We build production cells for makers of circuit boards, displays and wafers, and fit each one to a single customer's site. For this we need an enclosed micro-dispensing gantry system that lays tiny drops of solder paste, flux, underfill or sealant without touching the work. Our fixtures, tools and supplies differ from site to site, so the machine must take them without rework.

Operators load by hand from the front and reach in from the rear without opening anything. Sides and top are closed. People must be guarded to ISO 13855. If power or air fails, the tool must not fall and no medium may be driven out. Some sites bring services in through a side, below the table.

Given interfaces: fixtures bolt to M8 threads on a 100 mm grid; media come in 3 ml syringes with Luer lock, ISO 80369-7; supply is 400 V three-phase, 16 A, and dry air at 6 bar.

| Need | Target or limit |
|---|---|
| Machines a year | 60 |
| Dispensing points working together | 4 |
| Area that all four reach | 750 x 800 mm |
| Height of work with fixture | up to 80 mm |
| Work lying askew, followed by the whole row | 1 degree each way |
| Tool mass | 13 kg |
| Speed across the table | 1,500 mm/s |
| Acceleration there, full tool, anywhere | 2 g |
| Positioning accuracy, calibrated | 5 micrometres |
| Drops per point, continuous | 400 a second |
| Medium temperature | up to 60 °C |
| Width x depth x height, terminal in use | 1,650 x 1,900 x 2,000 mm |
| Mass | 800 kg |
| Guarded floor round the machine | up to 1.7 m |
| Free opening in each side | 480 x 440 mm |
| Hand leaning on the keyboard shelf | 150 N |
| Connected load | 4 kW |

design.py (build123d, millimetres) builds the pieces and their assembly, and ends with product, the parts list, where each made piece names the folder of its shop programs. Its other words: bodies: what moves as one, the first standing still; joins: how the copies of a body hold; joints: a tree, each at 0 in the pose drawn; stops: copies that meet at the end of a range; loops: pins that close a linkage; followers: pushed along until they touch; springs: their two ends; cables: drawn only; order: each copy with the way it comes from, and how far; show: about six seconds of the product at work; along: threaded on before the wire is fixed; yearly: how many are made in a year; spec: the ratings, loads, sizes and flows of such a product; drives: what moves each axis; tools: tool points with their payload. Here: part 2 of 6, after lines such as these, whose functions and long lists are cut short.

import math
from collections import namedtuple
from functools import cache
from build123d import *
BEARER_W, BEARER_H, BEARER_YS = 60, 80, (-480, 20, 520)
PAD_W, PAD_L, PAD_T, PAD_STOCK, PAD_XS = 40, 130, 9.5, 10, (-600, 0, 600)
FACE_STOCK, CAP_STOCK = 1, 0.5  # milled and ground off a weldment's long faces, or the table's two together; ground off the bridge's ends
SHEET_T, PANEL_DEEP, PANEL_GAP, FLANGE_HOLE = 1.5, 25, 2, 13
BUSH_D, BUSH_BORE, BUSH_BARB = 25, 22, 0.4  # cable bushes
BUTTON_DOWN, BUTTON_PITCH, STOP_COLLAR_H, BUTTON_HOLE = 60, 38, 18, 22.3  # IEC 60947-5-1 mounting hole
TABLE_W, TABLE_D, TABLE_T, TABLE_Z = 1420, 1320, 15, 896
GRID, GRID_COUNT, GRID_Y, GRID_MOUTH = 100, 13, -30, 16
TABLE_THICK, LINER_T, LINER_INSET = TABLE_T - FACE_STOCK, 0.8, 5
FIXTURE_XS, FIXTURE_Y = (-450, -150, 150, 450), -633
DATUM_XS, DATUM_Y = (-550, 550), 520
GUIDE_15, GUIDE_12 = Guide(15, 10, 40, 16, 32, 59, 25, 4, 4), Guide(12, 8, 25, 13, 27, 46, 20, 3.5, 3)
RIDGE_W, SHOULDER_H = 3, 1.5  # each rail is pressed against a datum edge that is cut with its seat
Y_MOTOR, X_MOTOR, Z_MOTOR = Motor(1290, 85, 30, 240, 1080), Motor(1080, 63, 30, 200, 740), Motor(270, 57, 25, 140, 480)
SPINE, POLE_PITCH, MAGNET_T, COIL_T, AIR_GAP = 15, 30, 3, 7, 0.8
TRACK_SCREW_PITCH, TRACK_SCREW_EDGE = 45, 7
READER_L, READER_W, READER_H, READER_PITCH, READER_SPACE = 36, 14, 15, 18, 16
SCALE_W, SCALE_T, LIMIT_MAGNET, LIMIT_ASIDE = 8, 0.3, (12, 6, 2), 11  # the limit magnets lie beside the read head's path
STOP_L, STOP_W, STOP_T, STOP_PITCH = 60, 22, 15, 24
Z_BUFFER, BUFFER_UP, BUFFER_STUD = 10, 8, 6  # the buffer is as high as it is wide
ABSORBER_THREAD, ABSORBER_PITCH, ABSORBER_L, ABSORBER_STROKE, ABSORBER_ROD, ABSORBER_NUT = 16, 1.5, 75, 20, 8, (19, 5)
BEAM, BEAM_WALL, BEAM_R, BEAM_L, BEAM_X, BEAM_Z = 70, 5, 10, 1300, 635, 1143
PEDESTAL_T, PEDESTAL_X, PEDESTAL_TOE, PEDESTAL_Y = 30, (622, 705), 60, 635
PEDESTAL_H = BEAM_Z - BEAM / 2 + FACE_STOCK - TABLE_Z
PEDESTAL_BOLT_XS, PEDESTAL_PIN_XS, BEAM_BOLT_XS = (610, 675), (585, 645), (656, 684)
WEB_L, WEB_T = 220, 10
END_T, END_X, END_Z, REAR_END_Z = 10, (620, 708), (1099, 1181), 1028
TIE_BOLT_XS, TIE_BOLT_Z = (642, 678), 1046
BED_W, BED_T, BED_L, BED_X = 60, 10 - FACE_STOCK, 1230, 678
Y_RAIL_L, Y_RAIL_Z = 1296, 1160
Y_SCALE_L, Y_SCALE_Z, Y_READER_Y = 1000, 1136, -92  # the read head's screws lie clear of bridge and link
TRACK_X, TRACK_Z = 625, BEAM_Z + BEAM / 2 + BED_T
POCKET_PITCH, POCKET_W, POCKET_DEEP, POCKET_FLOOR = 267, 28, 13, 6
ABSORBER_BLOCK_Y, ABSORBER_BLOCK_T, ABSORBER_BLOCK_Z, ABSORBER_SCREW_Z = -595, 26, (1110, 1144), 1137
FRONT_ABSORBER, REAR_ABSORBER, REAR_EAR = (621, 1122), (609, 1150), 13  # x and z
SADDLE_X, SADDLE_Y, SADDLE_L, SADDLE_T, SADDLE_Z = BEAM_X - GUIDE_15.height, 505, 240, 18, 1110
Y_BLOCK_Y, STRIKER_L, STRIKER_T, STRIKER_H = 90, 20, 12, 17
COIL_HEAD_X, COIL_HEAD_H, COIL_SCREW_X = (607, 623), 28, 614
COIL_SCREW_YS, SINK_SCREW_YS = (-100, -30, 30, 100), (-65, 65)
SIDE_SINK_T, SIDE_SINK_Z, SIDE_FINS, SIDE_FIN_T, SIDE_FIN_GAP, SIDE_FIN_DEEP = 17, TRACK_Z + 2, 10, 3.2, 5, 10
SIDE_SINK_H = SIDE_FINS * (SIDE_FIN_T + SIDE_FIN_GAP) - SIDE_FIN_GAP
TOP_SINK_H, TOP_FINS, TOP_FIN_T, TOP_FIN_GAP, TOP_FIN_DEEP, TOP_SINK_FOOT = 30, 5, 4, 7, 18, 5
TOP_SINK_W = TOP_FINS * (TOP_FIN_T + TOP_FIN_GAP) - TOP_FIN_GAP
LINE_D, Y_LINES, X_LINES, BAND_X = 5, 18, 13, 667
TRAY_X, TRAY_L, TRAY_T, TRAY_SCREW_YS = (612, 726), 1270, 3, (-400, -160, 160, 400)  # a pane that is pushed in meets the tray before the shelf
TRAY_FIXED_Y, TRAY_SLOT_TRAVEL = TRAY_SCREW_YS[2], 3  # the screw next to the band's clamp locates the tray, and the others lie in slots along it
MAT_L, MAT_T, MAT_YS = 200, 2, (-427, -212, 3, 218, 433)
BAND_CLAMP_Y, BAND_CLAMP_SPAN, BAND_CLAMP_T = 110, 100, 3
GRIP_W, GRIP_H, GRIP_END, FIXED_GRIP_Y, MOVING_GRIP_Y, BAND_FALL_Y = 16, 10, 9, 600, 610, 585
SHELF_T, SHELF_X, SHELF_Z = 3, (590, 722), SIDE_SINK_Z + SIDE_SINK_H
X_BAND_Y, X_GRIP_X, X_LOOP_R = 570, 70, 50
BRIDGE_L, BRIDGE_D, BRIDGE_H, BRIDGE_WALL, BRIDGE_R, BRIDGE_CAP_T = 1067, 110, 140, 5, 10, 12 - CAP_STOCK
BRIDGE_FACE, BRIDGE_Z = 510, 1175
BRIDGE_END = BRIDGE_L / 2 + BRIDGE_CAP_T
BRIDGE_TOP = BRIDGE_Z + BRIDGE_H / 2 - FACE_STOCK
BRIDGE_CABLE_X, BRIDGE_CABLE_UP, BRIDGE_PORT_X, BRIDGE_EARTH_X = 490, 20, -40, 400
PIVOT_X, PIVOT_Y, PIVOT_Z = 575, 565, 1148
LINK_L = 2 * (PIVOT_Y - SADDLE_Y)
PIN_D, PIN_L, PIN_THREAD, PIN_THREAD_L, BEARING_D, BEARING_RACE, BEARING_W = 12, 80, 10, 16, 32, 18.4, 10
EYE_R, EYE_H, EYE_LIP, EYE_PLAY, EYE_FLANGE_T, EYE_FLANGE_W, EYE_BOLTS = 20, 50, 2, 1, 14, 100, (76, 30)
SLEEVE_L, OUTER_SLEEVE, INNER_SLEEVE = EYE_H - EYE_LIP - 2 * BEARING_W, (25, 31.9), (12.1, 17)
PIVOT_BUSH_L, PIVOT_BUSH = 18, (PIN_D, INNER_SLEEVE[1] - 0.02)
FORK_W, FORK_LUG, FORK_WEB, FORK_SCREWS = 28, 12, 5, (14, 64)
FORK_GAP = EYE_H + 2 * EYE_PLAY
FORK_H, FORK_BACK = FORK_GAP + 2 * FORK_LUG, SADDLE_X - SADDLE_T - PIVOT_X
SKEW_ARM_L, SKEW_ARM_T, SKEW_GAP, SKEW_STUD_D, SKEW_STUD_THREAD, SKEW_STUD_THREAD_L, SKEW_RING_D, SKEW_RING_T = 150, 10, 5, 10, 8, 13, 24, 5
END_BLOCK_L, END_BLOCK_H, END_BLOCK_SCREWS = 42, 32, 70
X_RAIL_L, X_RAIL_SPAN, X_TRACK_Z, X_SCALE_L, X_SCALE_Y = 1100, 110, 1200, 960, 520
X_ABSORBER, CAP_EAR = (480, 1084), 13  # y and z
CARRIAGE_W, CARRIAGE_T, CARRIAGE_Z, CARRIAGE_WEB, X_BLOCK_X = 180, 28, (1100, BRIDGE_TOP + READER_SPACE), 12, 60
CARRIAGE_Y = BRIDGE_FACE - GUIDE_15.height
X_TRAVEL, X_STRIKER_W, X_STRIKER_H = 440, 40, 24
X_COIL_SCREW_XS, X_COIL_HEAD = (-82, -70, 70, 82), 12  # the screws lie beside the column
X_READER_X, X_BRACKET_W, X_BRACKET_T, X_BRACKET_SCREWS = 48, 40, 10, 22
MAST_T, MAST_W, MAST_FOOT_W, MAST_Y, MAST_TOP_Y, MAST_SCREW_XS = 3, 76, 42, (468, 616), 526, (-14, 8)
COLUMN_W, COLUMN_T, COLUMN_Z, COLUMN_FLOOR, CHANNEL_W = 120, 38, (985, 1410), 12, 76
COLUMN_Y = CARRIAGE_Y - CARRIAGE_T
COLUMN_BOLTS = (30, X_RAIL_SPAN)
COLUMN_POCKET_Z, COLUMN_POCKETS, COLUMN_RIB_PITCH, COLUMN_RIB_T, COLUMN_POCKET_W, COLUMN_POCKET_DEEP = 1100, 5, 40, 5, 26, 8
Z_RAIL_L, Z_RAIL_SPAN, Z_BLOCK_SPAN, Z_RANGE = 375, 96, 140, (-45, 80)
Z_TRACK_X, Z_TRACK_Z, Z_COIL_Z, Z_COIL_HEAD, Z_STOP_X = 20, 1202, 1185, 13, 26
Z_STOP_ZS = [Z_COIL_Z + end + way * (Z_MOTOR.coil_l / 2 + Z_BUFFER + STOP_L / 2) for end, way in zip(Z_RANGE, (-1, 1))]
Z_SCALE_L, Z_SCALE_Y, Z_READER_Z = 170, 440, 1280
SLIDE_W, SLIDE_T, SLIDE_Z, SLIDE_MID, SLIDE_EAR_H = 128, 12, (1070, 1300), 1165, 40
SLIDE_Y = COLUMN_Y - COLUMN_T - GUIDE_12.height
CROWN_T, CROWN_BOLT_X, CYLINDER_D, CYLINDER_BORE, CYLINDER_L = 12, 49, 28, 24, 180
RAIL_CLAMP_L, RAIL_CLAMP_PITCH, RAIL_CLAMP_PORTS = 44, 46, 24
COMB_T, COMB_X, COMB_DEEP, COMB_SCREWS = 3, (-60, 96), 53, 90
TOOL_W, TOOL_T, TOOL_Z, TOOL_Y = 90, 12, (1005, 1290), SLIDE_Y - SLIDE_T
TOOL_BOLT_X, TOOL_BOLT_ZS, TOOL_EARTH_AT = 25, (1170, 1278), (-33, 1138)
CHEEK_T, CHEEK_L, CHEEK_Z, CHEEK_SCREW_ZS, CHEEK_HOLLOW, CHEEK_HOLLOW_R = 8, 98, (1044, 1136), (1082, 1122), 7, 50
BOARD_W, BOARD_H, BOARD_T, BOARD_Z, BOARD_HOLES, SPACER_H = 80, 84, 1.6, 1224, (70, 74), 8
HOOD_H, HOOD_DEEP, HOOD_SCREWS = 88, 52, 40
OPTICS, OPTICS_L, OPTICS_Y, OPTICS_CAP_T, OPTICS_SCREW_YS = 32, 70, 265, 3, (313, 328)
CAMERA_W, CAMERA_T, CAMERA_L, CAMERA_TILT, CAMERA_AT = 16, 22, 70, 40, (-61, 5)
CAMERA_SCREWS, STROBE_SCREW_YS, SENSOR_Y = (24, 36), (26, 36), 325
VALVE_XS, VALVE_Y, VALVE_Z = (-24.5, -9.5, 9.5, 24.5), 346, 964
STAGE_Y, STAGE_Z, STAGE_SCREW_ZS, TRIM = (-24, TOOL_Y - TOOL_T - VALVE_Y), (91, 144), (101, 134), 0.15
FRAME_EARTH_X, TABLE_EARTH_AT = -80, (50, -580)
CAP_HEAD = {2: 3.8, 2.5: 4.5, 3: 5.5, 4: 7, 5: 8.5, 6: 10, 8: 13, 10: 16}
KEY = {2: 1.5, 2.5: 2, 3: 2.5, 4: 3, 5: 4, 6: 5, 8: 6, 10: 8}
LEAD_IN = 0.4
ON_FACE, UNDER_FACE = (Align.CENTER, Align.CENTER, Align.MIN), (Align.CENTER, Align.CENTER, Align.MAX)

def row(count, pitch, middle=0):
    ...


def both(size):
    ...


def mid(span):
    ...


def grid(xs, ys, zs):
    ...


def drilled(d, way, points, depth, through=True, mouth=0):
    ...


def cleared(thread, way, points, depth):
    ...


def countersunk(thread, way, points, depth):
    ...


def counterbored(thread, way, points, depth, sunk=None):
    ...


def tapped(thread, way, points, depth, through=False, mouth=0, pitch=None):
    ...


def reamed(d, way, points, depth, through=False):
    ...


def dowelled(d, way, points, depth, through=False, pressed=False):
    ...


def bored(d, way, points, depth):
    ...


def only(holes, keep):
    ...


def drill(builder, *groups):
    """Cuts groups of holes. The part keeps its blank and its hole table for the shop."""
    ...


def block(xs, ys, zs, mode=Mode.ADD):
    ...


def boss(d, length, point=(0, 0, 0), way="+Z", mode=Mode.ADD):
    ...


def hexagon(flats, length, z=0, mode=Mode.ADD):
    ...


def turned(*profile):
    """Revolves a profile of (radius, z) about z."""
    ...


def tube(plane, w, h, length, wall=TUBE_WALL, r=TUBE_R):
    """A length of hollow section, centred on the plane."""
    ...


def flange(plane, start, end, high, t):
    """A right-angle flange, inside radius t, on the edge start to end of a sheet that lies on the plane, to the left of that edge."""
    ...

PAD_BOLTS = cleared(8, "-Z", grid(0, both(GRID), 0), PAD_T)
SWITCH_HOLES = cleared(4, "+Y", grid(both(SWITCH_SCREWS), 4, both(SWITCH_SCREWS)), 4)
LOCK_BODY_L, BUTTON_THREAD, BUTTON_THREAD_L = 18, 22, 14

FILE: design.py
def make_switch_knob():
    with BuildPart() as knob:
        boss(80, 22, (0, -8, 0), "-Y")
        with BuildSketch(Plane.XZ.offset(16)):
            with PolarLocations(50, 10):
                Circle(12)
        extrude(amount=14, mode=Mode.SUBTRACT)
        boss(62, 12, (0, -30, 0), "+Y", Mode.SUBTRACT)
        block((-8, 46), (-46, -18), both(15))
        boss(9.8, 24, (0, -8, 0), "+Y")
    return knob.part


def make_main_switch():
    with BuildPart() as switch:
        block(both(80), (0, SWITCH_HOLES.depth), both(80))
        block(both(56), (0, 62), both(72))
        boss(10, 20, way="+Y", mode=Mode.SUBTRACT)
        drill(switch, SWITCH_HOLES)
    return switch.part


def button_body(d, high):
    """A panel button's bezel, threaded neck and contact block."""
    boss(d, high, way="-Y")
    boss(BUTTON_THREAD, BUTTON_THREAD_L, way="+Y")
    boss(19, 45, way="+Y")


def make_key_switch():
    with BuildPart() as switch:
        button_body(30, 14)
        with BuildSketch(Plane.YZ):
            with Locations((-26, 0)):
                RectangleRounded(26, 22, 6)
        extrude(amount=1.5, both=True)
    return switch.part


def make_start_button():
    with BuildPart() as button:
        button_body(30, 8)
        boss(24, 10, way="-Y")
    return button.part


def make_stop_button():
    with BuildPart() as collar:
        button_body(32, STOP_COLLAR_H)
    return collar.part


def make_stop_mushroom():
    with BuildPart() as cap:
        turned((0, 0), (11, 0), (11, 6), (19, 10), (19, 17), (17, 20), (13, 20), (12, 18.5), (0, 18.5))
    return cap.part


def make_ring_nut(thread, flats=None, thick=5):
    with BuildPart() as nut:
        hexagon(flats or thread + 5, thick)
        boss(thread, thick, mode=Mode.SUBTRACT)
    return nut.part


# ---------------------------------------------------------------- guides, motors, scales and stops
# Guides and motors lie along x on their mounting face, z = 0. A track's slot opens at y = 0.

def rail_xs(guide, length):
    return row(int(length / guide.pitch), guide.pitch)


def rail_holes(guide, length):
    return counterbored(3, "+Z", grid(rail_xs(guide, length), 0, guide.rail_h), guide.rail_h, 4.5)


def block_threads(guide):
    return tapped(3, "+Z", grid(both(guide.holes), both(guide.holes), guide.height), guide.thread_l)


def track_xs(motor):
    return row(int(motor.length / TRACK_SCREW_PITCH), TRACK_SCREW_PITCH)


def track_holes(motor):
    return counterbored(4, "+Z", grid(track_xs(motor), motor.deep - TRACK_SCREW_EDGE, motor.thick), motor.thick)


POCKET_YS = row(5, POCKET_PITCH)
Y_TRACK_SCREW_YS = [y + dy for y in POCKET_YS for dy in both(POCKET_W / 2)]
Y_TRACK_HOLES = cleared(4, "+Z", grid(Y_TRACK_SCREW_YS, Y_MOTOR.deep - TRACK_SCREW_EDGE, POCKET_FLOOR), POCKET_FLOOR)
Y_TRACK_THREADS = tapped(3, "+Z", grid(TRAY_SCREW_YS, Y_MOTOR.deep - TRACK_SCREW_EDGE, Y_MOTOR.thick), 7)
Y_COIL_HOLES = counterbored(4, "+Z", grid(COIL_SCREW_YS, COIL_SCREW_X - TRACK_X, COIL_HEAD_H), COIL_HEAD_H, 6)
Y_COIL_THREADS = (tapped(3, "+Z", grid(SINK_SCREW_YS, COIL_SCREW_X - TRACK_X, COIL_HEAD_H), 9), tapped(3, "-Y", grid(SINK_SCREW_YS, COIL_HEAD_X[0] - TRACK_X, COIL_HEAD_H / 2), 7))
X_COIL_TOP, Z_COIL_TOP = BRIDGE_FACE - COLUMN_Y - CARRIAGE_WEB, COLUMN_Y - COLUMN_FLOOR - SLIDE_Y
Z_COIL_SCREW_ZS = row(3, TRACK_SCREW_PITCH)
X_COIL_THREADS = tapped(4, "+Z", grid(X_COIL_SCREW_XS, -1 - X_COIL_HEAD / 2, X_COIL_TOP), 11)
Z_COIL_THREADS = tapped(4, "+Z", grid(Z_COIL_SCREW_ZS, -1 - Z_COIL_HEAD / 2, Z_COIL_TOP), 11)
READER_THREADS = tapped(3, "+Z", grid(both(READER_PITCH), 0, READER_SPACE), 8)
CLAMP_THREADS = tapped(3, "+Z", grid(0, both(GUIDE_12.holes), GUIDE_12.height), 5)
STOP_HOLES = counterbored(4, "+Z", grid(both(STOP_PITCH), 0, STOP_T), STOP_T)


def make_rail(guide, length):
    with BuildPart() as rail:
        with BuildSketch(Plane.YZ):
            Rectangle(guide.rail_w, guide.rail_h, align=(Align.CENTER, Align.MIN))
            with Locations(*[(y, guide.rail_h - 3) for y in both(guide.rail_w)]):
                Rectangle(2, 2, mode=Mode.SUBTRACT)
        extrude(amount=length / 2, both=True)
        drill(rail, rail_holes(guide, length))
    return rail.part


def make_block(guide):
    with BuildPart() as runner:
        block(both(guide.block_l - 14), both(guide.block_w), (guide.gap, guide.height))
        block(both(guide.block_l), both(guide.block_w - 1), (guide.gap, guide.height - 0.5))  # end caps with wipers
        with BuildSketch(Plane.YZ):
            Rectangle(guide.rail_w + 0.1, guide.rail_h + 0.3, align=(Align.CENTER, Align.MIN))
            with Locations(*[(y, guide.rail_h - 3) for y in both(guide.rail_w)]):
                Rectangle(1.9, 1.9, mode=Mode.SUBTRACT)
        extrude(amount=guide.block_l, both=True, mode=Mode.SUBTRACT)
        drill(runner, block_threads(guide))
    return runner.part


def yoke(motor):
    """A U-shaped steel yoke with two rows of magnets."""
    gap = COIL_T + 2 * AIR_GAP
    block(both(motor.length), (0, motor.deep), (0, motor.thick))
    block(both(motor.length), (0, motor.deep - SPINE), row(2, gap + 2 * MAGNET_T, motor.thick / 2), Mode.SUBTRACT)
    with Locations(*grid(row(int(motor.length / POLE_PITCH), POLE_PITCH), (motor.deep - SPINE) / 2, row(2, gap + MAGNET_T, motor.thick / 2))):
        Box(POLE_PITCH - 4, motor.deep - SPINE - 8, MAGNET_T)


def winding(motor):
    """The potted three-phase winding that runs between the magnets."""
    block(both(motor.coil_l - 6), (-3, motor.deep - SPINE - 2), row(2, COIL_T, motor.thick / 2))


def make_y_track():
    with BuildPart() as track:
        yoke(Y_MOTOR)
        with BuildSketch(Plane.XY.offset(POCKET_FLOOR)):
            with Locations(*[(x, Y_MOTOR.deep) for x in POCKET_YS]):
                RectangleRounded(POCKET_W, 2 * POCKET_DEEP, 4)
        extrude(amount=Y_MOTOR.thick, mode=Mode.SUBTRACT)
        drill(track, Y_TRACK_HOLES, Y_TRACK_THREADS)
    return track.part


def make_track(motor):
    with BuildPart() as track:
        yoke(motor)
        drill(track, track_holes(motor))
    return track.part


def make_y_coil():
    with BuildPart() as coil:
        block(both(Y_MOTOR.coil_l), [x - TRACK_X for x in COIL_HEAD_X], (0, COIL_HEAD_H))
        winding(Y_MOTOR)
        drill(coil, Y_COIL_HOLES, *Y_COIL_THREADS)
    return coil.part


def make_coil(motor, head, top, threads):
    with BuildPart() as coil:
        block(both(motor.coil_l), (-1 - head, -1), (3, top))
        winding(motor)
        drill(coil, threads)
    return coil.part


def make_x_coil():
    return make_coil(X_MOTOR, X_COIL_HEAD, X_COIL_TOP, X_COIL_THREADS)


def make_z_coil():
    return make_coil(Z_MOTOR, Z_COIL_HEAD, Z_COIL_TOP, Z_COIL_THREADS)


def make_scale(length):
    with BuildPart() as tape:
        Box(length, SCALE_W, SCALE_T, align=ON_FACE)
    return tape.part


def make_limit_magnet():
    with BuildPart() as magnet:
        Box(*LIMIT_MAGNET, align=ON_FACE)
    return magnet.part


def make_read_head():
    with BuildPart() as head:
        block(both(READER_L), both(READER_W), (READER_SPACE - READER_H, READER_SPACE))
        chamfer(head.edges().filter_by(Axis.Z), 1)
        drill(head, READER_THREADS)
    return head.part


def make_stop_block():
    with BuildPart() as stop:
        with BuildSketch():
            RectangleRounded(STOP_L, STOP_W, 2)
        extrude(amount=STOP_T)
        drill(stop, STOP_HOLES, tapped(4, "+X", [(STOP_L / 2, 0, BUFFER_UP)], BUFFER_STUD + 2))
    return stop.part


def make_buffer():
    with BuildPart() as buffer:
        r = Z_BUFFER / 2
        turned((0, -BUFFER_STUD), (2, -BUFFER_STUD), (2, 0), (r, 0), (r, Z_BUFFER - 2), (r - 1.5, Z_BUFFER), (0, Z_BUFFER))
    return buffer.part


def absorber_thread(way, start, depth):
    return tapped(ABSORBER_THREAD, way, [start], depth, True, pitch=ABSORBER_PITCH)


def make_absorber():
    with BuildPart() as absorber:
        r, rod = ABSORBER_THREAD / 2, ABSORBER_ROD / 2
        turned((0, -ABSORBER_L), (r - 1, -ABSORBER_L), (r, 1 - ABSORBER_L), (r, -1), (r - 1, 0), (rod, 0), (rod, ABSORBER_STROKE - 0.5), (rod - 0.5, ABSORBER_STROKE), (0, ABSORBER_STROKE))
        hexagon(KEY[8], 5, -ABSORBER_L, Mode.SUBTRACT)
    return absorber.part


# ---------------------------------------------------------------- table and Y modules
# Pedestals and end plates: x from the beam's ground face, z from the table.

def off_beam(xs):
    return [x - BEAM_X for x in xs]


TABLE_BOLTS = cleared(10, "-Z", [(i * x, y, -TABLE_THICK) for i in (1, -1) for x in PEDESTAL_BOLT_XS for y in both(2 * PEDESTAL_Y)], TABLE_THICK)
TABLE_PINS = dowelled(8, "+Z", [(i * x, y, 0) for i in (1, -1) for y in both(2 * PEDESTAL_Y) for x in PEDESTAL_PIN_XS], TABLE_THICK, True, pressed=True)
TABLE_EARTH = tapped(4, "-Z", [(*TABLE_EARTH_AT, -TABLE_THICK)], 8)
TIE_BOLTS = cleared(10, "-Y", grid(off_beam(TIE_BOLT_XS), -PEDESTAL_T / 2, TIE_BOLT_Z - TABLE_Z), PEDESTAL_T)
BEAM_MID, BEAM_UNDER, BEAM_GROUND_WALL = BEAM / 2 - FACE_STOCK, FACE_STOCK - BEAM / 2, BEAM_WALL - FACE_STOCK
BEAM_BOLTS = cleared(8, "-Z", grid(off_beam(BEAM_BOLT_XS), both(2 * PEDESTAL_Y), BEAM_UNDER), BEAM_GROUND_WALL)
BEAM_PINS = dowelled(6, "-Z", grid(mid(BEAM_BOLT_XS) - BEAM_X, both(2 * PEDESTAL_Y), BEAM_UNDER), BEAM_GROUND_WALL, True)
BEAM_RIDGE = row(2, RIDGE_W, Y_RAIL_Z - BEAM_Z - (GUIDE_15.rail_w + RIDGE_W) / 2)
BEAM_SEATS = ((-BEAM / 2, BEAM_RIDGE[0]), (BEAM_RIDGE[1], BEAM / 2))  # for scale and absorber block, and for the rail
ABSORBER_BLOCK_HOLES = counterbored(5, "-X", grid(-ABSORBER_BLOCK_T, both(STOP_PITCH), ABSORBER_SCREW_Z - BEAM_Z), ABSORBER_BLOCK_T)
ABSORBER_BLOCK_PINS = dowelled(6, "-X", grid(-ABSORBER_BLOCK_T, both(2 * STOP_PITCH), ABSORBER_SCREW_Z - BEAM_Z), ABSORBER_BLOCK_T, True)


def make_table():
    with BuildPart() as table:
        with BuildSketch():
            RectangleRounded(TABLE_W, TABLE_D, 5)
        extrude(amount=-TABLE_THICK)
        t, xs, ys = TABLE_THICK, row(GRID_COUNT, GRID), row(GRID_COUNT, GRID, GRID_Y)
        field = [(x, y, 0) for x in xs for y in ys if y > ys[0] or abs(x) < xs[-1]]
        drill(table, tapped(8, "+Z", field, t, True, GRID_MOUTH), tapped(5, "+Z", grid(FIXTURE_XS, FIXTURE_Y, 0), t, True),
              reamed(8, "+Z", grid(DATUM_XS, DATUM_Y, 0), t, True), TABLE_PINS, TABLE_BOLTS, TABLE_EARTH)
    return table.part


def make_table_liner():
    """Sealed under the table, it shuts the grid's holes, so that nothing drips or drops on the switchgear"""
    with BuildPart() as liner:
        with BuildSketch():
            RectangleRounded(TABLE_W - 2 * LINER_INSET, TABLE_D - 2 * LINER_INSET, 5)
        extrude(amount=LINER_T)
        pad_bolts = [(x, y + dy, 0) for x, y, _ in grid(PAD_XS, BEARER_YS, 0) for _, dy, _ in PAD_BOLTS.points]
        drill(liner, cleared(8, "-Z", pad_bolts, LINER_T), cleared(4, "-Z", [(*TABLE_EARTH_AT, 0)], LINER_T),
              drilled(CAP_HEAD[10] + 4, "-Z", [(x, y, 0) for x, y, _ in TABLE_BOLTS.points], LINER_T))
    return liner.part


def make_pedestal(*more):
    with BuildPart() as pedestal:
        inner, outer = off_beam(PEDESTAL_X)
        with BuildSketch(Plane.XZ) as side:
            Polygon((inner - PEDESTAL_TOE + 3, 0), (outer, 0), (outer, PEDESTAL_H), (inner, PEDESTAL_H), (inner, PEDESTAL_TOE), (inner - PEDESTAL_TOE + 3, 3), align=None)
            fillet(side.vertices().filter_by(lambda v: abs(v.Y - PEDESTAL_TOE) < 0.1), 10)
        extrude(amount=PEDESTAL_T / 2, both=True)
        drill(pedestal, tapped(10, "-Z", grid(off_beam(PEDESTAL_BOLT_XS), 0, 0), 18), dowelled(8, "-Z", grid(off_beam(PEDESTAL_PIN_XS), 0, 0), 7.5),
              tapped(8, "+Z", grid(off_beam(BEAM_BOLT_XS), 0, PEDESTAL_H), 18), dowelled(6, "+Z", [(BEAM_PINS.points[0][0], 0, PEDESTAL_H)], 12, pressed=True), *more)
    return pedestal.part


def make_rear_pedestal():
    return make_pedestal(TIE_BOLTS)


def make_pedestal_web():
    with BuildPart() as web:
        with BuildSketch(Plane.YZ):
            Rectangle(WEB_L, PEDESTAL_H, align=(Align.CENTER, Align.MIN))
        extrude(amount=WEB_T / 2, both=True)
    return web.part


def make_beam():
    """Its underside, the rail's seat with its datum ridge, and the track's bed are milled, then ground in one holding."""
    with BuildPart() as beam:
        tube(Plane.XZ.shift_origin((BEAM_MID, 0, 0)), BEAM, BEAM, BEAM_L, BEAM_WALL, BEAM_R)
        for seat in BEAM_SEATS:
            block((-FACE_STOCK, 0), both(BEAM_L), seat, Mode.SUBTRACT)
        block((0, BEAM), both(BEAM_L), (-BEAM / 2, BEAM_UNDER), Mode.SUBTRACT)

        def at_both_ends(holes):
            return [(0, way * ABSORBER_BLOCK_Y + y, z) for way in (1, -1) for _, y, z in holes.points]

        wall = BEAM_GROUND_WALL
        drill(beam, tapped(3, "-X", grid(0, rail_xs(GUIDE_15, Y_RAIL_L), Y_RAIL_Z - BEAM_Z), wall, True), tapped(5, "-X", at_both_ends(ABSORBER_BLOCK_HOLES), wall, True),
              dowelled(6, "-X", at_both_ends(ABSORBER_BLOCK_PINS), wall, True, pressed=True),
              drilled(15, "+Z", [(x, y, BEAM / 2) for x, y, _ in BEAM_BOLTS.points], BEAM_WALL),  # for the driver
              BEAM_BOLTS, BEAM_PINS)
    return beam.part


def make_absorber_block():
    """At the beam's front end; two dowels take the blow. z from the beam's middle."""
    with BuildPart() as holder:
        bottom, top = (z - BEAM_Z for z in ABSORBER_BLOCK_Z)
        with BuildSketch(Plane.YZ):
            with Locations((0, mid((bottom, top)))):
                RectangleRounded(STOP_L, top - bottom, 2)
        extrude(amount=-ABSORBER_BLOCK_T)
        drill(holder, ABSORBER_BLOCK_HOLES, ABSORBER_BLOCK_PINS, absorber_thread("+Y", (FRONT_ABSORBER[0] - BEAM_X, STOP_L / 2, FRONT_ABSORBER[1] - BEAM_Z), STOP_L))
    return holder.part


def make_end_plate():
    with BuildPart() as plate:
        with BuildSketch(Plane.XZ):
            with Locations((mid(END_X) - BEAM_X, mid(END_Z) - TABLE_Z)):
                RectangleRounded(END_X[1] - END_X[0], END_Z[1] - END_Z[0], 3)
        extrude(amount=END_T / 2, both=True)
    return plate.part


def make_rear_end_plate():
    with BuildPart() as plate:
        x, z = REAR_ABSORBER[0] - BEAM_X, REAR_ABSORBER[1] - TABLE_Z
        (inner, outer), bottom, top = off_beam(END_X), REAR_END_Z - TABLE_Z, END_Z[1] - TABLE_Z
        with BuildSketch(Plane.XZ) as outline:
            Polygon((inner, bottom), (outer, bottom), (outer, top), (inner, top), (x - REAR_EAR, z + REAR_EAR), (x - REAR_EAR, z - REAR_EAR), (inner, 2 * z - top), align=None)
            fillet(outline.vertices(), 3)
        extrude(amount=END_T / 2, both=True)
        drill(plate, tapped(10, "-Y", grid(off_beam(TIE_BOLT_XS), -END_T / 2, TIE_BOLT_Z - TABLE_Z), END_T, True), absorber_thread("-Y", (x, -END_T / 2, z), END_T))
    return plate.part

def make_track_bed():
    with BuildPart() as bed:
        with BuildSketch():
            Rectangle(BED_W, BED_L)
        extrude(amount=BED_T)
        drill(bed, tapped(4, "+Z", grid(TRACK_X + Y_MOTOR.deep - TRACK_SCREW_EDGE - BED_X, Y_TRACK_SCREW_YS, BED_T), BED_T, True))
    return bed.part


# The saddle: x from the blocks' face, z from the rail.
FORK_Y, FORK_Z = PIVOT_Y - SADDLE_Y, PIVOT_Z - Y_RAIL_Z
SADDLE_BLOCK_HOLES = counterbored(3, "-X", grid(-SADDLE_T, [y + dy for y in both(2 * Y_BLOCK_Y) for dy in both(GUIDE_15.holes)], both(GUIDE_15.holes)), SADDLE_T, 5.5)
SADDLE_READER_HOLES = counterbored(3, "-X", grid(-SADDLE_T, row(2, READER_PITCH, Y_READER_Y), Y_SCALE_Z - Y_RAIL_Z), SADDLE_T, 7)
SADDLE_FORK_HOLES = counterbored(4, "+X", grid(0, row(2, FORK_SCREWS[0], FORK_Y), row(2, FORK_SCREWS[1], FORK_Z)), SADDLE_T, 6)
FORK_SEAT = 1  # the fork stands in a groove
SIDE_SINK_HOLES = counterbored(3, "-X", grid(-SIDE_SINK_T, SINK_SCREW_YS, TRACK_Z + COIL_HEAD_H / 2 - SIDE_SINK_Z), SIDE_SINK_T, SIDE_FIN_DEEP + 0.5)
SHELF_SCREW_X, SHELF_SCREW_YS = (SIDE_FIN_DEEP - SIDE_SINK_T) / 2, (-100, 0, 100)
TOP_SINK_HOLES = cleared(3, "+Z", grid(COIL_SCREW_X - COIL_HEAD_X[0], SINK_SCREW_YS, TOP_SINK_H - TOP_FIN_DEEP), TOP_SINK_H - TOP_FIN_DEEP)


def make_saddle():
    with BuildPart() as saddle:
        bottom, top = SADDLE_Z - Y_RAIL_Z, TRACK_Z - Y_RAIL_Z
        with BuildSketch(Plane.YZ):
            with Locations((0, mid((bottom, top)))):
                Rectangle(SADDLE_L, top - bottom)
            with Locations((-FORK_Y / 2 - 12, FORK_Z + 4)):
                RectangleRounded(44, 36, 9, mode=Mode.SUBTRACT)  # lightening window
        extrude(amount=-SADDLE_T)
        with BuildSketch(Plane.YZ):
            with Locations(*[(y, bottom + STRIKER_H / 2) for y in both(SADDLE_L - STRIKER_L)]):
                Rectangle(STRIKER_L, STRIKER_H)  # the front one meets the absorber
        extrude(amount=STRIKER_T)
        block((-SADDLE_T, FORK_SEAT - SADDLE_T), row(2, FORK_W + 0.05, FORK_Y), (bottom, top), Mode.SUBTRACT)
        drill(saddle, SADDLE_BLOCK_HOLES, SADDLE_READER_HOLES, SADDLE_FORK_HOLES, tapped(4, "+Z", grid(COIL_SCREW_X - SADDLE_X, COIL_SCREW_YS, top), 10),
              tapped(SKEW_STUD_THREAD, "-X", [(-SADDLE_T, FORK_Y - SKEW_ARM_L, 0)], SADDLE_T, True))
    return saddle.part


def make_side_heat_sink():
    with BuildPart() as sink:
        with BuildSketch(Plane.XZ):
            Rectangle(SIDE_SINK_T, SIDE_SINK_H, align=(Align.MAX, Align.MIN))
            with Locations((SIDE_FIN_DEEP / 2 - SIDE_SINK_T, SIDE_SINK_H / 2)), GridLocations(0, SIDE_FIN_T + SIDE_FIN_GAP, 1, SIDE_FINS - 1):
                Rectangle(SIDE_FIN_DEEP, SIDE_FIN_GAP, mode=Mode.SUBTRACT)
        extrude(amount=SADDLE_L / 2, both=True)
        drill(sink, SIDE_SINK_HOLES, tapped(3, "+Z", grid(SHELF_SCREW_X, SHELF_SCREW_YS, SIDE_SINK_H), 9))
    return sink.part


def make_top_heat_sink():
    with BuildPart() as sink:
        foot = COIL_HEAD_X[1] - COIL_HEAD_X[0]
        with BuildSketch(Plane.XZ):
            Polygon((0, 0), (foot, 0), (foot, TOP_SINK_FOOT), (TOP_SINK_W, TOP_SINK_FOOT), (TOP_SINK_W, TOP_SINK_H), (0, TOP_SINK_H), align=None)
            with Locations((TOP_SINK_W / 2, TOP_SINK_H - TOP_FIN_DEEP / 2)), GridLocations(TOP_FIN_T + TOP_FIN_GAP, 0, TOP_FINS - 1, 1):
                Rectangle(TOP_FIN_GAP, TOP_FIN_DEEP, mode=Mode.SUBTRACT)
        extrude(amount=SADDLE_L / 2, both=True)
        drill(sink, TOP_SINK_HOLES)
    return sink.part


# ---------------------------------------------------------------- cable bands

def grip_span(lines):
    return lines * LINE_D + GRIP_END


def grip_holes(lines):
    return counterbored(3, "+Z", grid(both(grip_span(lines)), 0, GRIP_H), GRIP_H, 3)


TRAY_HOLES = countersunk(3, "+Z", grid(TRACK_X + Y_MOTOR.deep - TRACK_SCREW_EDGE - BAND_X, TRAY_SCREW_YS, TRAY_T), TRAY_T)
TRAY_FIXED_HOLE, TRAY_SLOTS = only(TRAY_HOLES, lambda x, y, z: y == TRAY_FIXED_Y), only(TRAY_HOLES, lambda x, y, z: y != TRAY_FIXED_Y)
TRAY_STANDOFFS = drilled(4.2, "-Z", grid(both(BAND_CLAMP_SPAN), BAND_CLAMP_Y, 0), TRAY_T)
BAND_CLAMP_HOLES = cleared(3, "+Z", grid(both(BAND_CLAMP_SPAN), 0, BAND_CLAMP_T), BAND_CLAMP_T)
SHELF_HOLES = countersunk(3, "+Z", grid(COIL_HEAD_X[0] + SHELF_SCREW_X - BAND_X, SHELF_SCREW_YS, SHELF_T), SHELF_T)
STANDOFF_H = TRAY_T + MAT_T + LINE_D


def make_band_tray():
    with BuildPart() as tray:
        with BuildSketch():
            with Locations((mid(TRAY_X) - BAND_X, 0)):
                RectangleRounded(TRAY_X[1] - TRAY_X[0], TRAY_L, 3)
            with Locations(*[(x, y) for x, y, _ in TRAY_SLOTS.points]):
                SlotCenterToCenter(TRAY_SLOT_TRAVEL, TRAY_SLOTS.d, rotation=90, mode=Mode.SUBTRACT)
        extrude(amount=TRAY_T)
        chamfer(tray.faces().sort_by(Axis.Z)[-1].inner_wires().edges(), (TRAY_SLOTS.mouth - TRAY_SLOTS.d) / 2)  # the heads lie flush, under the mats
        drill(tray, TRAY_FIXED_HOLE, TRAY_STANDOFFS, tapped(3, "+Z", grid(both(grip_span(Y_LINES)), FIXED_GRIP_Y, TRAY_T), TRAY_T, True))
    return tray.part


def make_band_mat():
    with BuildPart() as mat:
        with BuildSketch():
            Rectangle(Y_LINES * LINE_D, MAT_L)
            with GridLocations(LINE_D, MAT_L, Y_LINES - 1, 2):
                Circle(1.5, mode=Mode.SUBTRACT)
        extrude(amount=MAT_T)
    return mat.part


def make_band_clamp():
    with BuildPart() as clamp:
        with BuildSketch():
            SlotCenterToCenter(BAND_CLAMP_SPAN, 10)
        extrude(amount=BAND_CLAMP_T)
        drill(clamp, BAND_CLAMP_HOLES)
    return clamp.part


def make_band_shelf():
    with BuildPart() as shelf:
        inner, outer = (x - BAND_X for x in SHELF_X)
        with BuildSketch() as outline:
            Polygon((inner, -SADDLE_L / 2), (inner + 24, -SADDLE_L / 2), (outer, 60), (outer, SADDLE_L / 2), (inner, SADDLE_L / 2), align=None)
            fillet(outline.vertices(), 3)
        extrude(amount=SHELF_T)
        drill(shelf, SHELF_HOLES, tapped(3, "+Z", grid(both(grip_span(Y_LINES)), MOVING_GRIP_Y - SADDLE_Y, SHELF_T), SHELF_T, True))
    return shelf.part


def make_band_grip(lines):
    """A strain relief that is moulded on the band. Cables and hoses run through it unbroken, each to a plug of its own."""
    with BuildPart() as grip:
        with BuildSketch():
            RectangleRounded(grip_span(lines) + GRIP_END, GRIP_W, 2)
        extrude(amount=GRIP_H)
        drill(grip, grip_holes(lines))
    return grip.part


# ---------------------------------------------------------------- bridge
# The tube: y from its ground face. Eye, fork and link: about their pivot.

BRIDGE_MID = BRIDGE_D / 2 - FACE_STOCK
EYE_BACK = PIVOT_X - BRIDGE_END
EYE_HOLES = counterbored(6, "+X", grid(EYE_FLANGE_T - EYE_BACK, both(EYE_BOLTS[0]), both(EYE_BOLTS[1])), EYE_FLANGE_T)
END_BLOCK_HOLES = counterbored(5, "+X", grid(END_BLOCK_L, both(END_BLOCK_SCREWS), 0), END_BLOCK_L, 16)
END_BLOCK_Z = BRIDGE_TOP - END_BLOCK_H / 2
BRIDGE_GROUND_WALL, BRIDGE_ROOF = BRIDGE_WALL - FACE_STOCK, BRIDGE_TOP - BRIDGE_Z
BRIDGE_PORTS = (drilled(BUSH_D, "+Z", [(BRIDGE_PORT_X, X_BAND_Y - BRIDGE_FACE, BRIDGE_ROOF)], BRIDGE_GROUND_WALL),
                drilled(BUSH_D, "+Y", grid(both(2 * BRIDGE_CABLE_X), BRIDGE_D - FACE_STOCK, BRIDGE_CABLE_UP), BRIDGE_WALL))
BRIDGE_EARTH = tapped(4, "+Y", [(BRIDGE_EARTH_X, BRIDGE_D - FACE_STOCK, BRIDGE_CABLE_UP)], BRIDGE_WALL, True)
BRIDGE_RIDGE = (X_RAIL_SPAN - GUIDE_15.rail_w) / 2
BRIDGE_SEATS = ((-BRIDGE_H / 2, -BRIDGE_RIDGE), both(2 * (BRIDGE_RIDGE - RIDGE_W)), (BRIDGE_RIDGE, BRIDGE_H / 2))  # for rail, magnet track and rail
EYE_PINS = dowelled(5, "-X", grid(-EYE_BACK, both(EYE_BOLTS[0]), 0), EYE_FLANGE_T, True)
SKEW_ARM_X = FORK_BACK - SKEW_RING_T - SKEW_GAP  # its outer face
ARM_BOLTS = counterbored(6, "+X", grid(SKEW_ARM_X, -EYE_BOLTS[0] / 2, both(EYE_BOLTS[1])), SKEW_ARM_X + EYE_BACK, SKEW_ARM_X + EYE_BACK - EYE_FLANGE_T + EYE_HOLES.recess[1])


def pin_seats(y):
    """Reamed in line: the upper lug for the pivot's bolt, and the lower one for the bush that slides in it."""
    under = [(0, y, -FORK_H / 2)]
    return [reamed(PIN_D, "-Z", under, FORK_H, True)._replace(mouth=0), reamed(INNER_SLEEVE[1], "-Z", under, FORK_LUG, True)]


def make_bridge():
    """Its face with the rails' datum ridges, its top for the scale, and both caps are ground in one holding."""
    with BuildPart() as bridge:
        tube(Plane.YZ.shift_origin((0, BRIDGE_MID, 0)), BRIDGE_D, BRIDGE_H, BRIDGE_L, BRIDGE_WALL, BRIDGE_R)
        for seat in BRIDGE_SEATS:
            block(both(BRIDGE_L), (-FACE_STOCK, 0), seat, Mode.SUBTRACT)
        block(both(BRIDGE_L), (0, BRIDGE_D), (BRIDGE_ROOF, BRIDGE_H / 2), Mode.SUBTRACT)
        wall = BRIDGE_GROUND_WALL
        drill(bridge, tapped(3, "-Y", grid(rail_xs(GUIDE_15, X_RAIL_L), 0, both(X_RAIL_SPAN)), wall, True),
              tapped(4, "-Y", grid(track_xs(X_MOTOR), 0, X_TRACK_Z - X_MOTOR.deep + TRACK_SCREW_EDGE - BRIDGE_Z), wall, True),
              tapped(3, "+Z", grid(X_GRIP_X, row(2, grip_span(X_LINES), X_BAND_Y - BRIDGE_FACE), BRIDGE_ROOF), wall, True), *BRIDGE_PORTS, BRIDGE_EARTH)
    return bridge.part


def make_bridge_cap(side=1):
    """With an ear for the X absorber, under the carriage's path. The left one is the right one's mirror image."""
    with BuildPart() as cap:
        w, h, (ear_y, ear_z) = BRIDGE_D / 2 - 1, BRIDGE_H / 2 - 2, (X_ABSORBER[0] - PIVOT_Y, X_ABSORBER[1] - BRIDGE_Z)
        with BuildSketch(Plane.YZ) as outline:
            Polygon((w, -h), (w, h), (-w, h), (-w, ear_z + CAP_EAR), (ear_y - CAP_EAR, ear_z + CAP_EAR), (ear_y - CAP_EAR, ear_z - CAP_EAR), (-w / 2, ear_z - CAP_EAR), (w / 2, -h), align=None)
            fillet(outline.vertices(), 8)
        extrude(amount=BRIDGE_CAP_T)
        if side < 0:
            mirror(about=Plane.YZ, mode=Mode.REPLACE)
        t, z, way, face = BRIDGE_CAP_T, PIVOT_Z - BRIDGE_Z, "+X" if side > 0 else "-X", side * BRIDGE_CAP_T
        drill(cap, tapped(6, way, grid(face, both(EYE_BOLTS[0]), row(2, EYE_BOLTS[1], z)), t, True), dowelled(5, way, grid(face, both(EYE_BOLTS[0]), z), t, True, pressed=True),
              tapped(5, way, grid(face, both(END_BLOCK_SCREWS), END_BLOCK_Z - BRIDGE_Z), t, True), absorber_thread(way, (face, ear_y, ear_z), t))
    return cap.part


def bearing_seats():
    """One N7 bore for two angular-contact bearings 7201 B, back to back, with a lip at its top that carries the weight."""
    under = [(0, 0, -EYE_H / 2)]
    return [drilled(OUTER_SLEEVE[0], "-Z", under, EYE_H), bored(BEARING_D - 0.02, "-Z", under, EYE_H - EYE_LIP)]


def sleeve_profile(sizes, length):
    return [(sizes[1] / 2 - LEAD_IN, length), (sizes[1] / 2, length - LEAD_IN), (sizes[1] / 2, 0)]


def make_sleeve(sizes, length):
    with BuildPart() as sleeve:
        turned((sizes[0] / 2, length), *sleeve_profile(sizes, length), (sizes[0] / 2, 0))
    return sleeve.part


def make_outer_sleeve():
    return make_sleeve(OUTER_SLEEVE, SLEEVE_L)


def make_inner_sleeve():
    return make_sleeve(INNER_SLEEVE, SLEEVE_L)


def make_pivot_spacer():
    return make_sleeve(INNER_SLEEVE, EYE_LIP + EYE_PLAY)


def make_pivot_bush():
    return make_sleeve(PIVOT_BUSH, PIVOT_BUSH_L)


def make_bridge_eye():
    with BuildPart() as eye:
        with BuildSketch(Plane.XY.offset(-EYE_H / 2)) as outline:
            with Locations((EYE_FLANGE_T / 2 - EYE_BACK, 0)):
                Rectangle(EYE_FLANGE_T, EYE_FLANGE_W)
            with Locations((-EYE_BACK / 2, 0)):
                Rectangle(EYE_BACK, 2 * EYE_R)
            Circle(EYE_R)
            fillet(outline.vertices().filter_by(lambda v: abs(abs(v.Y) - EYE_R) < 0.1 and v.X < -1), 8.5)
        extrude(amount=EYE_H)
        drill(eye, *bearing_seats(), EYE_HOLES, EYE_PINS)
    return eye.part


def make_skew_eye():
    """The right eye, with the arm that limits the bridge's angle."""
    with BuildPart() as eye:
        web, end = EYE_FLANGE_T - EYE_BACK, -SKEW_ARM_L - SKEW_RING_D / 2
        with BuildSketch(Plane.XY.offset(-EYE_H / 2)) as outline:
            Polygon((-EYE_BACK, -EYE_FLANGE_W / 2), (web, -EYE_FLANGE_W / 2), (SKEW_ARM_X - SKEW_ARM_T, end + SKEW_RING_D + 4), (SKEW_ARM_X - SKEW_ARM_T, end), (SKEW_ARM_X, end),
                    (SKEW_ARM_X, 0), (0, EYE_R), (web, EYE_R), (web, EYE_FLANGE_W / 2), (-EYE_BACK, EYE_FLANGE_W / 2), align=None)
            Circle(EYE_R)
            fillet(outline.vertices().filter_by(lambda v: abs(v.X - web) < 0.1 and v.Y < EYE_R + 1 or abs(v.X - SKEW_ARM_X) < 0.1 and -EYE_R < v.Y < 0), 8.5)
            fillet(outline.vertices().filter_by(lambda v: abs(v.X - SKEW_ARM_X + SKEW_ARM_T) < 0.1 and end + 1 < v.Y < -EYE_R), 30)
        extrude(amount=EYE_H)
        drill(eye, *bearing_seats(), only(EYE_HOLES, lambda x, y, z: y > 0), ARM_BOLTS, only(EYE_PINS, lambda x, y, z: y > 0), only(EYE_PINS, lambda x, y, z: y < 0)._replace(through=False),
              drilled(SKEW_STUD_D + 3, "+X", [(SKEW_ARM_X, -SKEW_ARM_L, Y_RAIL_Z - PIVOT_Z)], SKEW_ARM_T))
    return eye.part


def make_fork():
    with BuildPart() as fork:
        back = FORK_BACK + FORK_SEAT
        with BuildSketch(Plane.XZ):
            with Locations((mid((-FORK_W / 2, back)), 0)):
                Rectangle(back + FORK_W / 2, FORK_H)
            with Locations((FORK_BACK - FORK_WEB, 0)):
                Rectangle(2 * back, FORK_GAP, align=(Align.MAX, Align.CENTER), mode=Mode.SUBTRACT)
        extrude(amount=FORK_W / 2, both=True)
        drill(fork, *pin_seats(0), tapped(4, "+X", grid(back, both(FORK_SCREWS[0]), both(FORK_SCREWS[1])), 11))
    return fork.part


def make_link():
    """Swings on the left saddle, and so gives the length that the span loses when the bridge turns."""
    with BuildPart() as link:
        with BuildSketch(Plane.XY.offset(-FORK_H / 2)) as outline:
            Circle(EYE_R)
            SlotCenterPoint((0, LINK_L / 2), (0, LINK_L), FORK_W)
            fillet(outline.vertices().filter_by(lambda v: 1 < v.Y < EYE_R), 12)
        extrude(amount=FORK_H)
        for way in (1, -1):
            block(both(2 * EYE_R), (-EYE_R, LINK_L / 2), (way * EYE_H / 2, way * FORK_H / 2), Mode.SUBTRACT)
        block(both(2 * EYE_R), (LINK_L - EYE_R - 10, LINK_L + EYE_R), both(FORK_GAP), Mode.SUBTRACT)
        drill(link, *bearing_seats(), *pin_seats(LINK_L))
    return link.part


def make_end_block():
    """Carries the bridge's top on over the pivot."""
    with BuildPart() as end:
        with BuildSketch(Plane.XY.offset(-END_BLOCK_H / 2)):
            Rectangle(END_BLOCK_L, BRIDGE_D, align=(Align.MIN, Align.CENTER))
        extrude(amount=END_BLOCK_H)
        drill(end, END_BLOCK_HOLES)
    return end.part


# ---------------------------------------------------------------- X carriage and Z axis
# Carriage and column: y from their back, z from the bridge's middle. Slide: z from between its blocks.

def off_bridge(zs):
    return [z - BRIDGE_Z for z in zs]


def off_slide(zs):
    return [z - SLIDE_MID for z in zs]


X_COIL_Z = X_TRACK_Z + 1 + X_COIL_HEAD / 2 - BRIDGE_Z
CARRIAGE_BLOCK_HOLES = counterbored(3, "-Y", [(x + dx, -CARRIAGE_T, z + dz) for x, _, z in grid(both(2 * X_BLOCK_X), 0, both(X_RAIL_SPAN))
                                              for dx, _, dz in grid(both(GUIDE_15.holes), 0, both(GUIDE_15.holes))], CARRIAGE_T, 11.5)
CARRIAGE_COIL_HOLES = counterbored(4, "-Y", grid(X_COIL_SCREW_XS, -CARRIAGE_T, X_COIL_Z), CARRIAGE_WEB)
CARRIAGE_PINS = dowelled(5, "-Y", grid(0, -CARRIAGE_T, both(X_RAIL_SPAN)), 8, pressed=True)
COLUMN_HOLES = counterbored(5, "-Y", grid(both(COLUMN_BOLTS[0]), -COLUMN_FLOOR, both(COLUMN_BOLTS[1])), COLUMN_FLOOR)
CROWN_BOLT_Y, ROD_Y = -COLUMN_T / 2, SLIDE_Y - SLIDE_T / 2 - COLUMN_Y
CROWN_HOLES = counterbored(5, "+Z", grid(both(2 * CROWN_BOLT_X), CROWN_BOLT_Y, CROWN_T), CROWN_T)
SLIDE_BLOCK_HOLES = counterbored(3, "-Y", [(x + dx, -SLIDE_T, z + dz) for x, _, z in grid(both(Z_RAIL_SPAN), 0, both(Z_BLOCK_SPAN))
                                           for dx, _, dz in grid(both(GUIDE_12.holes), 0, both(GUIDE_12.holes))]
                                 + grid(row(2, GUIDE_12.holes, Z_RAIL_SPAN / 2), -SLIDE_T, both(RAIL_CLAMP_PITCH)), SLIDE_T, 5)
SLIDE_COIL_HOLES = counterbored(4, "-Y", grid(Z_TRACK_X + 1 + Z_COIL_HEAD / 2, -SLIDE_T, [Z_COIL_Z + z - SLIDE_MID for z in Z_COIL_SCREW_ZS]), SLIDE_T)
SLIDE_PINS = dowelled(6, "-Y", grid(0, -SLIDE_T, off_slide(TOOL_BOLT_ZS)), SLIDE_T, True, pressed=True)
COMB_HOLES = cleared(4, "+Z", grid(both(COMB_SCREWS), -SLIDE_T / 2, COMB_T), COMB_T)
SLIDE_EAR_X, READER_ARM_T = COLUMN_W / 2 + READER_SPACE, 4
READER_ARM_HOLES = (cleared(3, "+X", grid(READER_ARM_T, -SLIDE_T / 2, both(20)), READER_ARM_T), cleared(3, "+X", grid(READER_ARM_T, Z_SCALE_Y - SLIDE_Y, both(READER_PITCH)), READER_ARM_T))
MAST_H = BRIDGE_TOP + 2 * X_LOOP_R - CARRIAGE_Z[1]
MAST_X, MAST_GRIP_X = -26, 35
MAST_HOLES = cleared(4, "+Z", grid(MAST_SCREW_XS, CARRIAGE_Y - CARRIAGE_T / 2 - BRIDGE_FACE, MAST_T), MAST_T)
X_BRACKET_HOLES = (counterbored(4, "+Z", grid(both(X_BRACKET_SCREWS), CARRIAGE_Y - CARRIAGE_T / 2 - X_SCALE_Y, X_BRACKET_T), X_BRACKET_T),
                   counterbored(3, "+Z", grid(both(READER_PITCH), 0, X_BRACKET_T), X_BRACKET_T, 4))
ROD_STUD, CYLINDER_NOSE = 8, 16


def make_carriage():
    with BuildPart() as carriage:
        bottom, top = off_bridge(CARRIAGE_Z)
        with BuildSketch(Plane.XZ) as outline:
            with Locations((0, mid((bottom, top)))):
                RectangleRounded(CARRIAGE_W, top - bottom, 4)
            with Locations((0, bottom)):
                RectangleRounded(X_STRIKER_W, 2 * X_STRIKER_H, 2)  # meets the absorbers
            fillet(outline.vertices().filter_by(lambda v: abs(abs(v.X) - X_STRIKER_W / 2) < 0.1 and abs(v.Y - bottom) < 0.1), 8.5)
            with Locations((0, -8)):
                RectangleRounded(CARRIAGE_W - 50, 44, 10, mode=Mode.SUBTRACT)  # lightening window
        extrude(amount=CARRIAGE_T)
        block(both(CARRIAGE_W), (CARRIAGE_WEB - CARRIAGE_T, 0), both(X_RAIL_SPAN - GUIDE_15.block_w), Mode.SUBTRACT)
        drill(carriage, CARRIAGE_BLOCK_HOLES, CARRIAGE_COIL_HOLES, CARRIAGE_PINS, tapped(5, "-Y", grid(both(COLUMN_BOLTS[0]), -CARRIAGE_T, both(COLUMN_BOLTS[1])), 12),
              tapped(4, "+Z", grid([*MAST_SCREW_XS, *row(2, X_BRACKET_SCREWS, X_READER_X)], -CARRIAGE_T / 2, top), 10))
    return carriage.part


def make_reader_bracket():
    """Holds the X read head over its scale, apart from all that the cables pull on"""
    with BuildPart() as bracket:
        front, back = COLUMN_Y + 2 - X_SCALE_Y, READER_W / 2
        with BuildSketch():
            with Locations((0, mid((front, back)))):
                RectangleRounded(X_BRACKET_W, back - front, 3)
        extrude(amount=X_BRACKET_T)
        drill(bracket, *X_BRACKET_HOLES)
    return bracket.part


def make_cable_mast():
    """Holds the moving end of the X band"""
    with BuildPart() as mast:
        web = Plane((MAST_X, 0, 0), x_dir=(0, 1, 0), z_dir=(1, 0, 0))
        front, back, top_front, bend = MAST_Y[0] - BRIDGE_FACE, MAST_Y[1] - BRIDGE_FACE, MAST_TOP_Y - BRIDGE_FACE, 2 * MAST_T
        with BuildSketch(web):
            Polygon((front, bend), (back, bend), (back, MAST_H - bend), (top_front, MAST_H - bend), (top_front, MAST_H - 4 * bend), (front, 4 * bend), align=None)
        extrude(amount=MAST_T)
        flange(web, (front, bend), (back, bend), MAST_FOOT_W, MAST_T)
        flange(web, (back, MAST_H - bend), (top_front, MAST_H - bend), MAST_W, MAST_T)
        drill(mast, MAST_HOLES, tapped(3, "+Z", grid(MAST_GRIP_X, row(2, grip_span(X_LINES), X_BAND_Y - BRIDGE_FACE), MAST_H), MAST_T, True))
    return mast.part


def make_column():
    with BuildPart() as column:
        bottom, top = off_bridge(COLUMN_Z)
        with BuildSketch(Plane.XY.offset(bottom)):
            Rectangle(COLUMN_W, COLUMN_T + SHOULDER_H, align=(Align.CENTER, Align.MAX))
            for wide, floor in ((CHANNEL_W, COLUMN_FLOOR), (Z_RAIL_SPAN + GUIDE_12.rail_w, COLUMN_T)):
                with Locations((0, -floor)):
                    Rectangle(wide, COLUMN_T, align=(Align.CENTER, Align.MAX), mode=Mode.SUBTRACT)
        extrude(amount=top - bottom)
        with BuildSketch(*[Plane.YZ.offset(x) for x in both(COLUMN_W)]):
            with Locations((2 - COLUMN_T / 2, COLUMN_POCKET_Z - BRIDGE_Z)), GridLocations(0, COLUMN_RIB_PITCH, 1, COLUMN_POCKETS):
                RectangleRounded(COLUMN_POCKET_W, COLUMN_RIB_PITCH - COLUMN_RIB_T, 5.5)
        extrude(amount=COLUMN_POCKET_DEEP, both=True, mode=Mode.SUBTRACT)
        track = grid(Z_TRACK_X - Z_MOTOR.deep + TRACK_SCREW_EDGE, 0, [Z_TRACK_Z - BRIDGE_Z + z for z in track_xs(Z_MOTOR)])
        stops = grid(Z_STOP_X, 0, [z + dz for z in off_bridge(Z_STOP_ZS) for dz in both(STOP_PITCH)])
        drill(column, COLUMN_HOLES, dowelled(5, "-Y", grid(0, -COLUMN_FLOOR, both(X_RAIL_SPAN)), COLUMN_FLOOR, True), tapped(4, "+Y", track + stops, COLUMN_FLOOR, True),
              tapped(3, "-Y", grid(both(Z_RAIL_SPAN), -COLUMN_T, rail_xs(GUIDE_12, Z_RAIL_L)), 7.5), tapped(5, "+Z", grid(both(2 * CROWN_BOLT_X), CROWN_BOLT_Y, top), 12))
    return column.part


def make_crown():
    """Carries the balancer on top of the column"""
    with BuildPart() as crown:
        with BuildSketch() as outline:
            Polygon((-COLUMN_W / 2, 0), (-COLUMN_W / 2, -COLUMN_T), (-18, ROD_Y - 18), (18, ROD_Y - 18), (COLUMN_W / 2, -COLUMN_T), (COLUMN_W / 2, 0), align=None)
            fillet(outline.vertices(), 4)
        extrude(amount=CROWN_T)
        drill(crown, CROWN_HOLES, tapped(CYLINDER_NOSE, "+Z", [(0, ROD_Y, CROWN_T)], CROWN_T, True))
    return crown.part


def make_balancer():
    with BuildPart() as cylinder:
        r, bore = CYLINDER_D / 2, CYLINDER_BORE / 2
        turned((3.05, -CROWN_T), (CYLINDER_NOSE / 2, -CROWN_T), (CYLINDER_NOSE / 2, 0), (r, 0), (r, CYLINDER_L), (2, CYLINDER_L), (2, CYLINDER_L - 15), (bore, CYLINDER_L - 15), (bore, 15), (3.05, 15))
        boss(10, 14, (r - 1, 0, 10), "+X")  # air port under the piston
    return cylinder.part


def make_balancer_rod():
    with BuildPart() as rod:
        piston, r = COLUMN_Z[1] + CROWN_T + 20 - Z_RANGE[0] - SLIDE_Z[1], CYLINDER_BORE / 2 - 0.05
        turned((0, -ROD_STUD), (2.5, -ROD_STUD), (2.5, 0), (5.5, 0), (5.5, 14), (3, 14), (3, piston), (r, piston), (r, piston + 10), (0, piston + 10))
    return rod.part


def make_slide():
    with BuildPart() as slide:
        bottom, top = off_slide(SLIDE_Z)
        with BuildSketch(Plane.XZ) as outline:
            Polygon((-SLIDE_W / 2, bottom), (SLIDE_W / 2, bottom), (SLIDE_W / 2, top - SLIDE_EAR_H - 12), (SLIDE_EAR_X, top - SLIDE_EAR_H), (SLIDE_EAR_X, top), (-SLIDE_W / 2, top), align=None)
            fillet(outline.vertices().filter_by(lambda v: abs(v.X - SLIDE_W / 2) < 0.1 and v.Y > 0), 10)
            with Locations((-4, -45), (-4, 60)):
                RectangleRounded(40, 70, 9, mode=Mode.SUBTRACT)  # lightening windows
        extrude(amount=SLIDE_T)
        drill(slide, SLIDE_BLOCK_HOLES, SLIDE_COIL_HOLES, SLIDE_PINS, tapped(6, "-Y", grid(both(2 * TOOL_BOLT_X), -SLIDE_T, off_slide(TOOL_BOLT_ZS)), SLIDE_T, True),
              tapped(5, "+Z", [(0, -SLIDE_T / 2, top)], ROD_STUD + 2), tapped(4, "+Z", grid(both(COMB_SCREWS), -SLIDE_T / 2, top), 9),
              tapped(3, "+X", [(SLIDE_EAR_X, y, Z_READER_Z - SLIDE_MID + z) for _, y, z in READER_ARM_HOLES[0].points], 8))
    return slide.part


def make_reader_arm():
    with BuildPart() as arm:
        back = Z_SCALE_Y - SLIDE_Y + READER_W / 2
        with BuildSketch(Plane.YZ):
            with Locations((mid((-SLIDE_T, back)), 0)):
                RectangleRounded(back + SLIDE_T, READER_L, 3)
        extrude(amount=READER_ARM_T)
        drill(arm, *READER_ARM_HOLES)
    return arm.part


def make_loop_comb():
    """The Z loop's cables are tied to its front edge, so that no plug of the head takes their pull"""
    with BuildPart() as comb:
        with BuildSketch():
            with Locations((mid(COMB_X), -COMB_DEEP / 2)):
                RectangleRounded(COMB_X[1] - COMB_X[0], COMB_DEEP, 3)
            with Locations((0, -SLIDE_T / 2)):
                RectangleRounded(16, 16, 4, mode=Mode.SUBTRACT)  # round the balancer's rod
            with Locations((mid(COMB_X), 7 - COMB_DEEP)), GridLocations(10, 0, 15, 1):
                Rectangle(4, 5, mode=Mode.SUBTRACT)
        extrude(amount=COMB_T)
        drill(comb, COMB_HOLES)
    return comb.part


def make_rail_clamp():
    with BuildPart() as clamp:
        block(both(RAIL_CLAMP_L), both(GUIDE_12.block_w), (GUIDE_12.gap, GUIDE_12.height))
        block(both(RAIL_CLAMP_L), both(GUIDE_12.rail_w + 0.3), (0, GUIDE_12.rail_h + 0.3), Mode.SUBTRACT)
        for x in both(RAIL_CLAMP_PORTS):  # release air, in and onward; the last port is plugged
            boss(9, 14, (x, -GUIDE_12.block_w / 2, 8), "-Y")
        drill(clamp, CLAMP_THREADS)
    return clamp.part


# ---------------------------------------------------------------- head
# Tool plate: y from its back, z as on the slide. Cheeks and optics: z from their underside.

WAIST_W = TOOL_W - 2 * CHEEK_T
TOOL_HOLES = counterbored(6, "-Y", grid(both(2 * TOOL_BOLT_X), -TOOL_T, off_slide(TOOL_BOLT_ZS)), TOOL_T)
STAGE_HOLES = counterbored(3, "+Y", grid(VALVE_XS, 0, off_slide([VALVE_Z + z for z in STAGE_SCREW_ZS])), TOOL_T, 4.5)
CHEEK_HOLES = (cleared(4, "+X", grid(CHEEK_T / 2, -TOOL_T / 2, [z - CHEEK_Z[0] for z in CHEEK_SCREW_ZS]), CHEEK_T),
               cleared(4, "+X", grid(CHEEK_T / 2, [y - TOOL_Y for y in OPTICS_SCREW_YS], OPTICS - 8), CHEEK_T))
BOARD_SCREWS = cleared(3, "+Z", grid(both(BOARD_HOLES[0]), both(BOARD_HOLES[1]), BOARD_T), BOARD_T)._replace(d=3.2)
HOOD_HOLES = [cleared(3, way, grid(x, HOOD_DEEP - TOOL_T / 2, both(HOOD_SCREWS)), SHEET_T) for way, x in zip(("-X", "+X"), both(TOOL_W + 2 * SHEET_T))]
OPTICS_BOLT_Z, ARM_PAD_T = OPTICS - 8, 6
STROBE_HOLES = counterbored(3, "+Z", grid(0, STROBE_SCREW_YS, OPTICS), OPTICS, 7)
STROBE_THREADS = tapped(3, "+Z", grid(0, STROBE_SCREW_YS, 0), 7)
ARM_HOLE = cleared(4, "-Y", [(0, -OPTICS_CAP_T - ARM_PAD_T, OPTICS_BOLT_Z)], ARM_PAD_T)
CAMERA = Pos(0, *CAMERA_AT) * Rot(-CAMERA_TILT, 0, 0)
CAMERA_HOLES = counterbored(3, "-Z", grid(0, CAMERA_SCREWS, 0), CAMERA_T, 2)
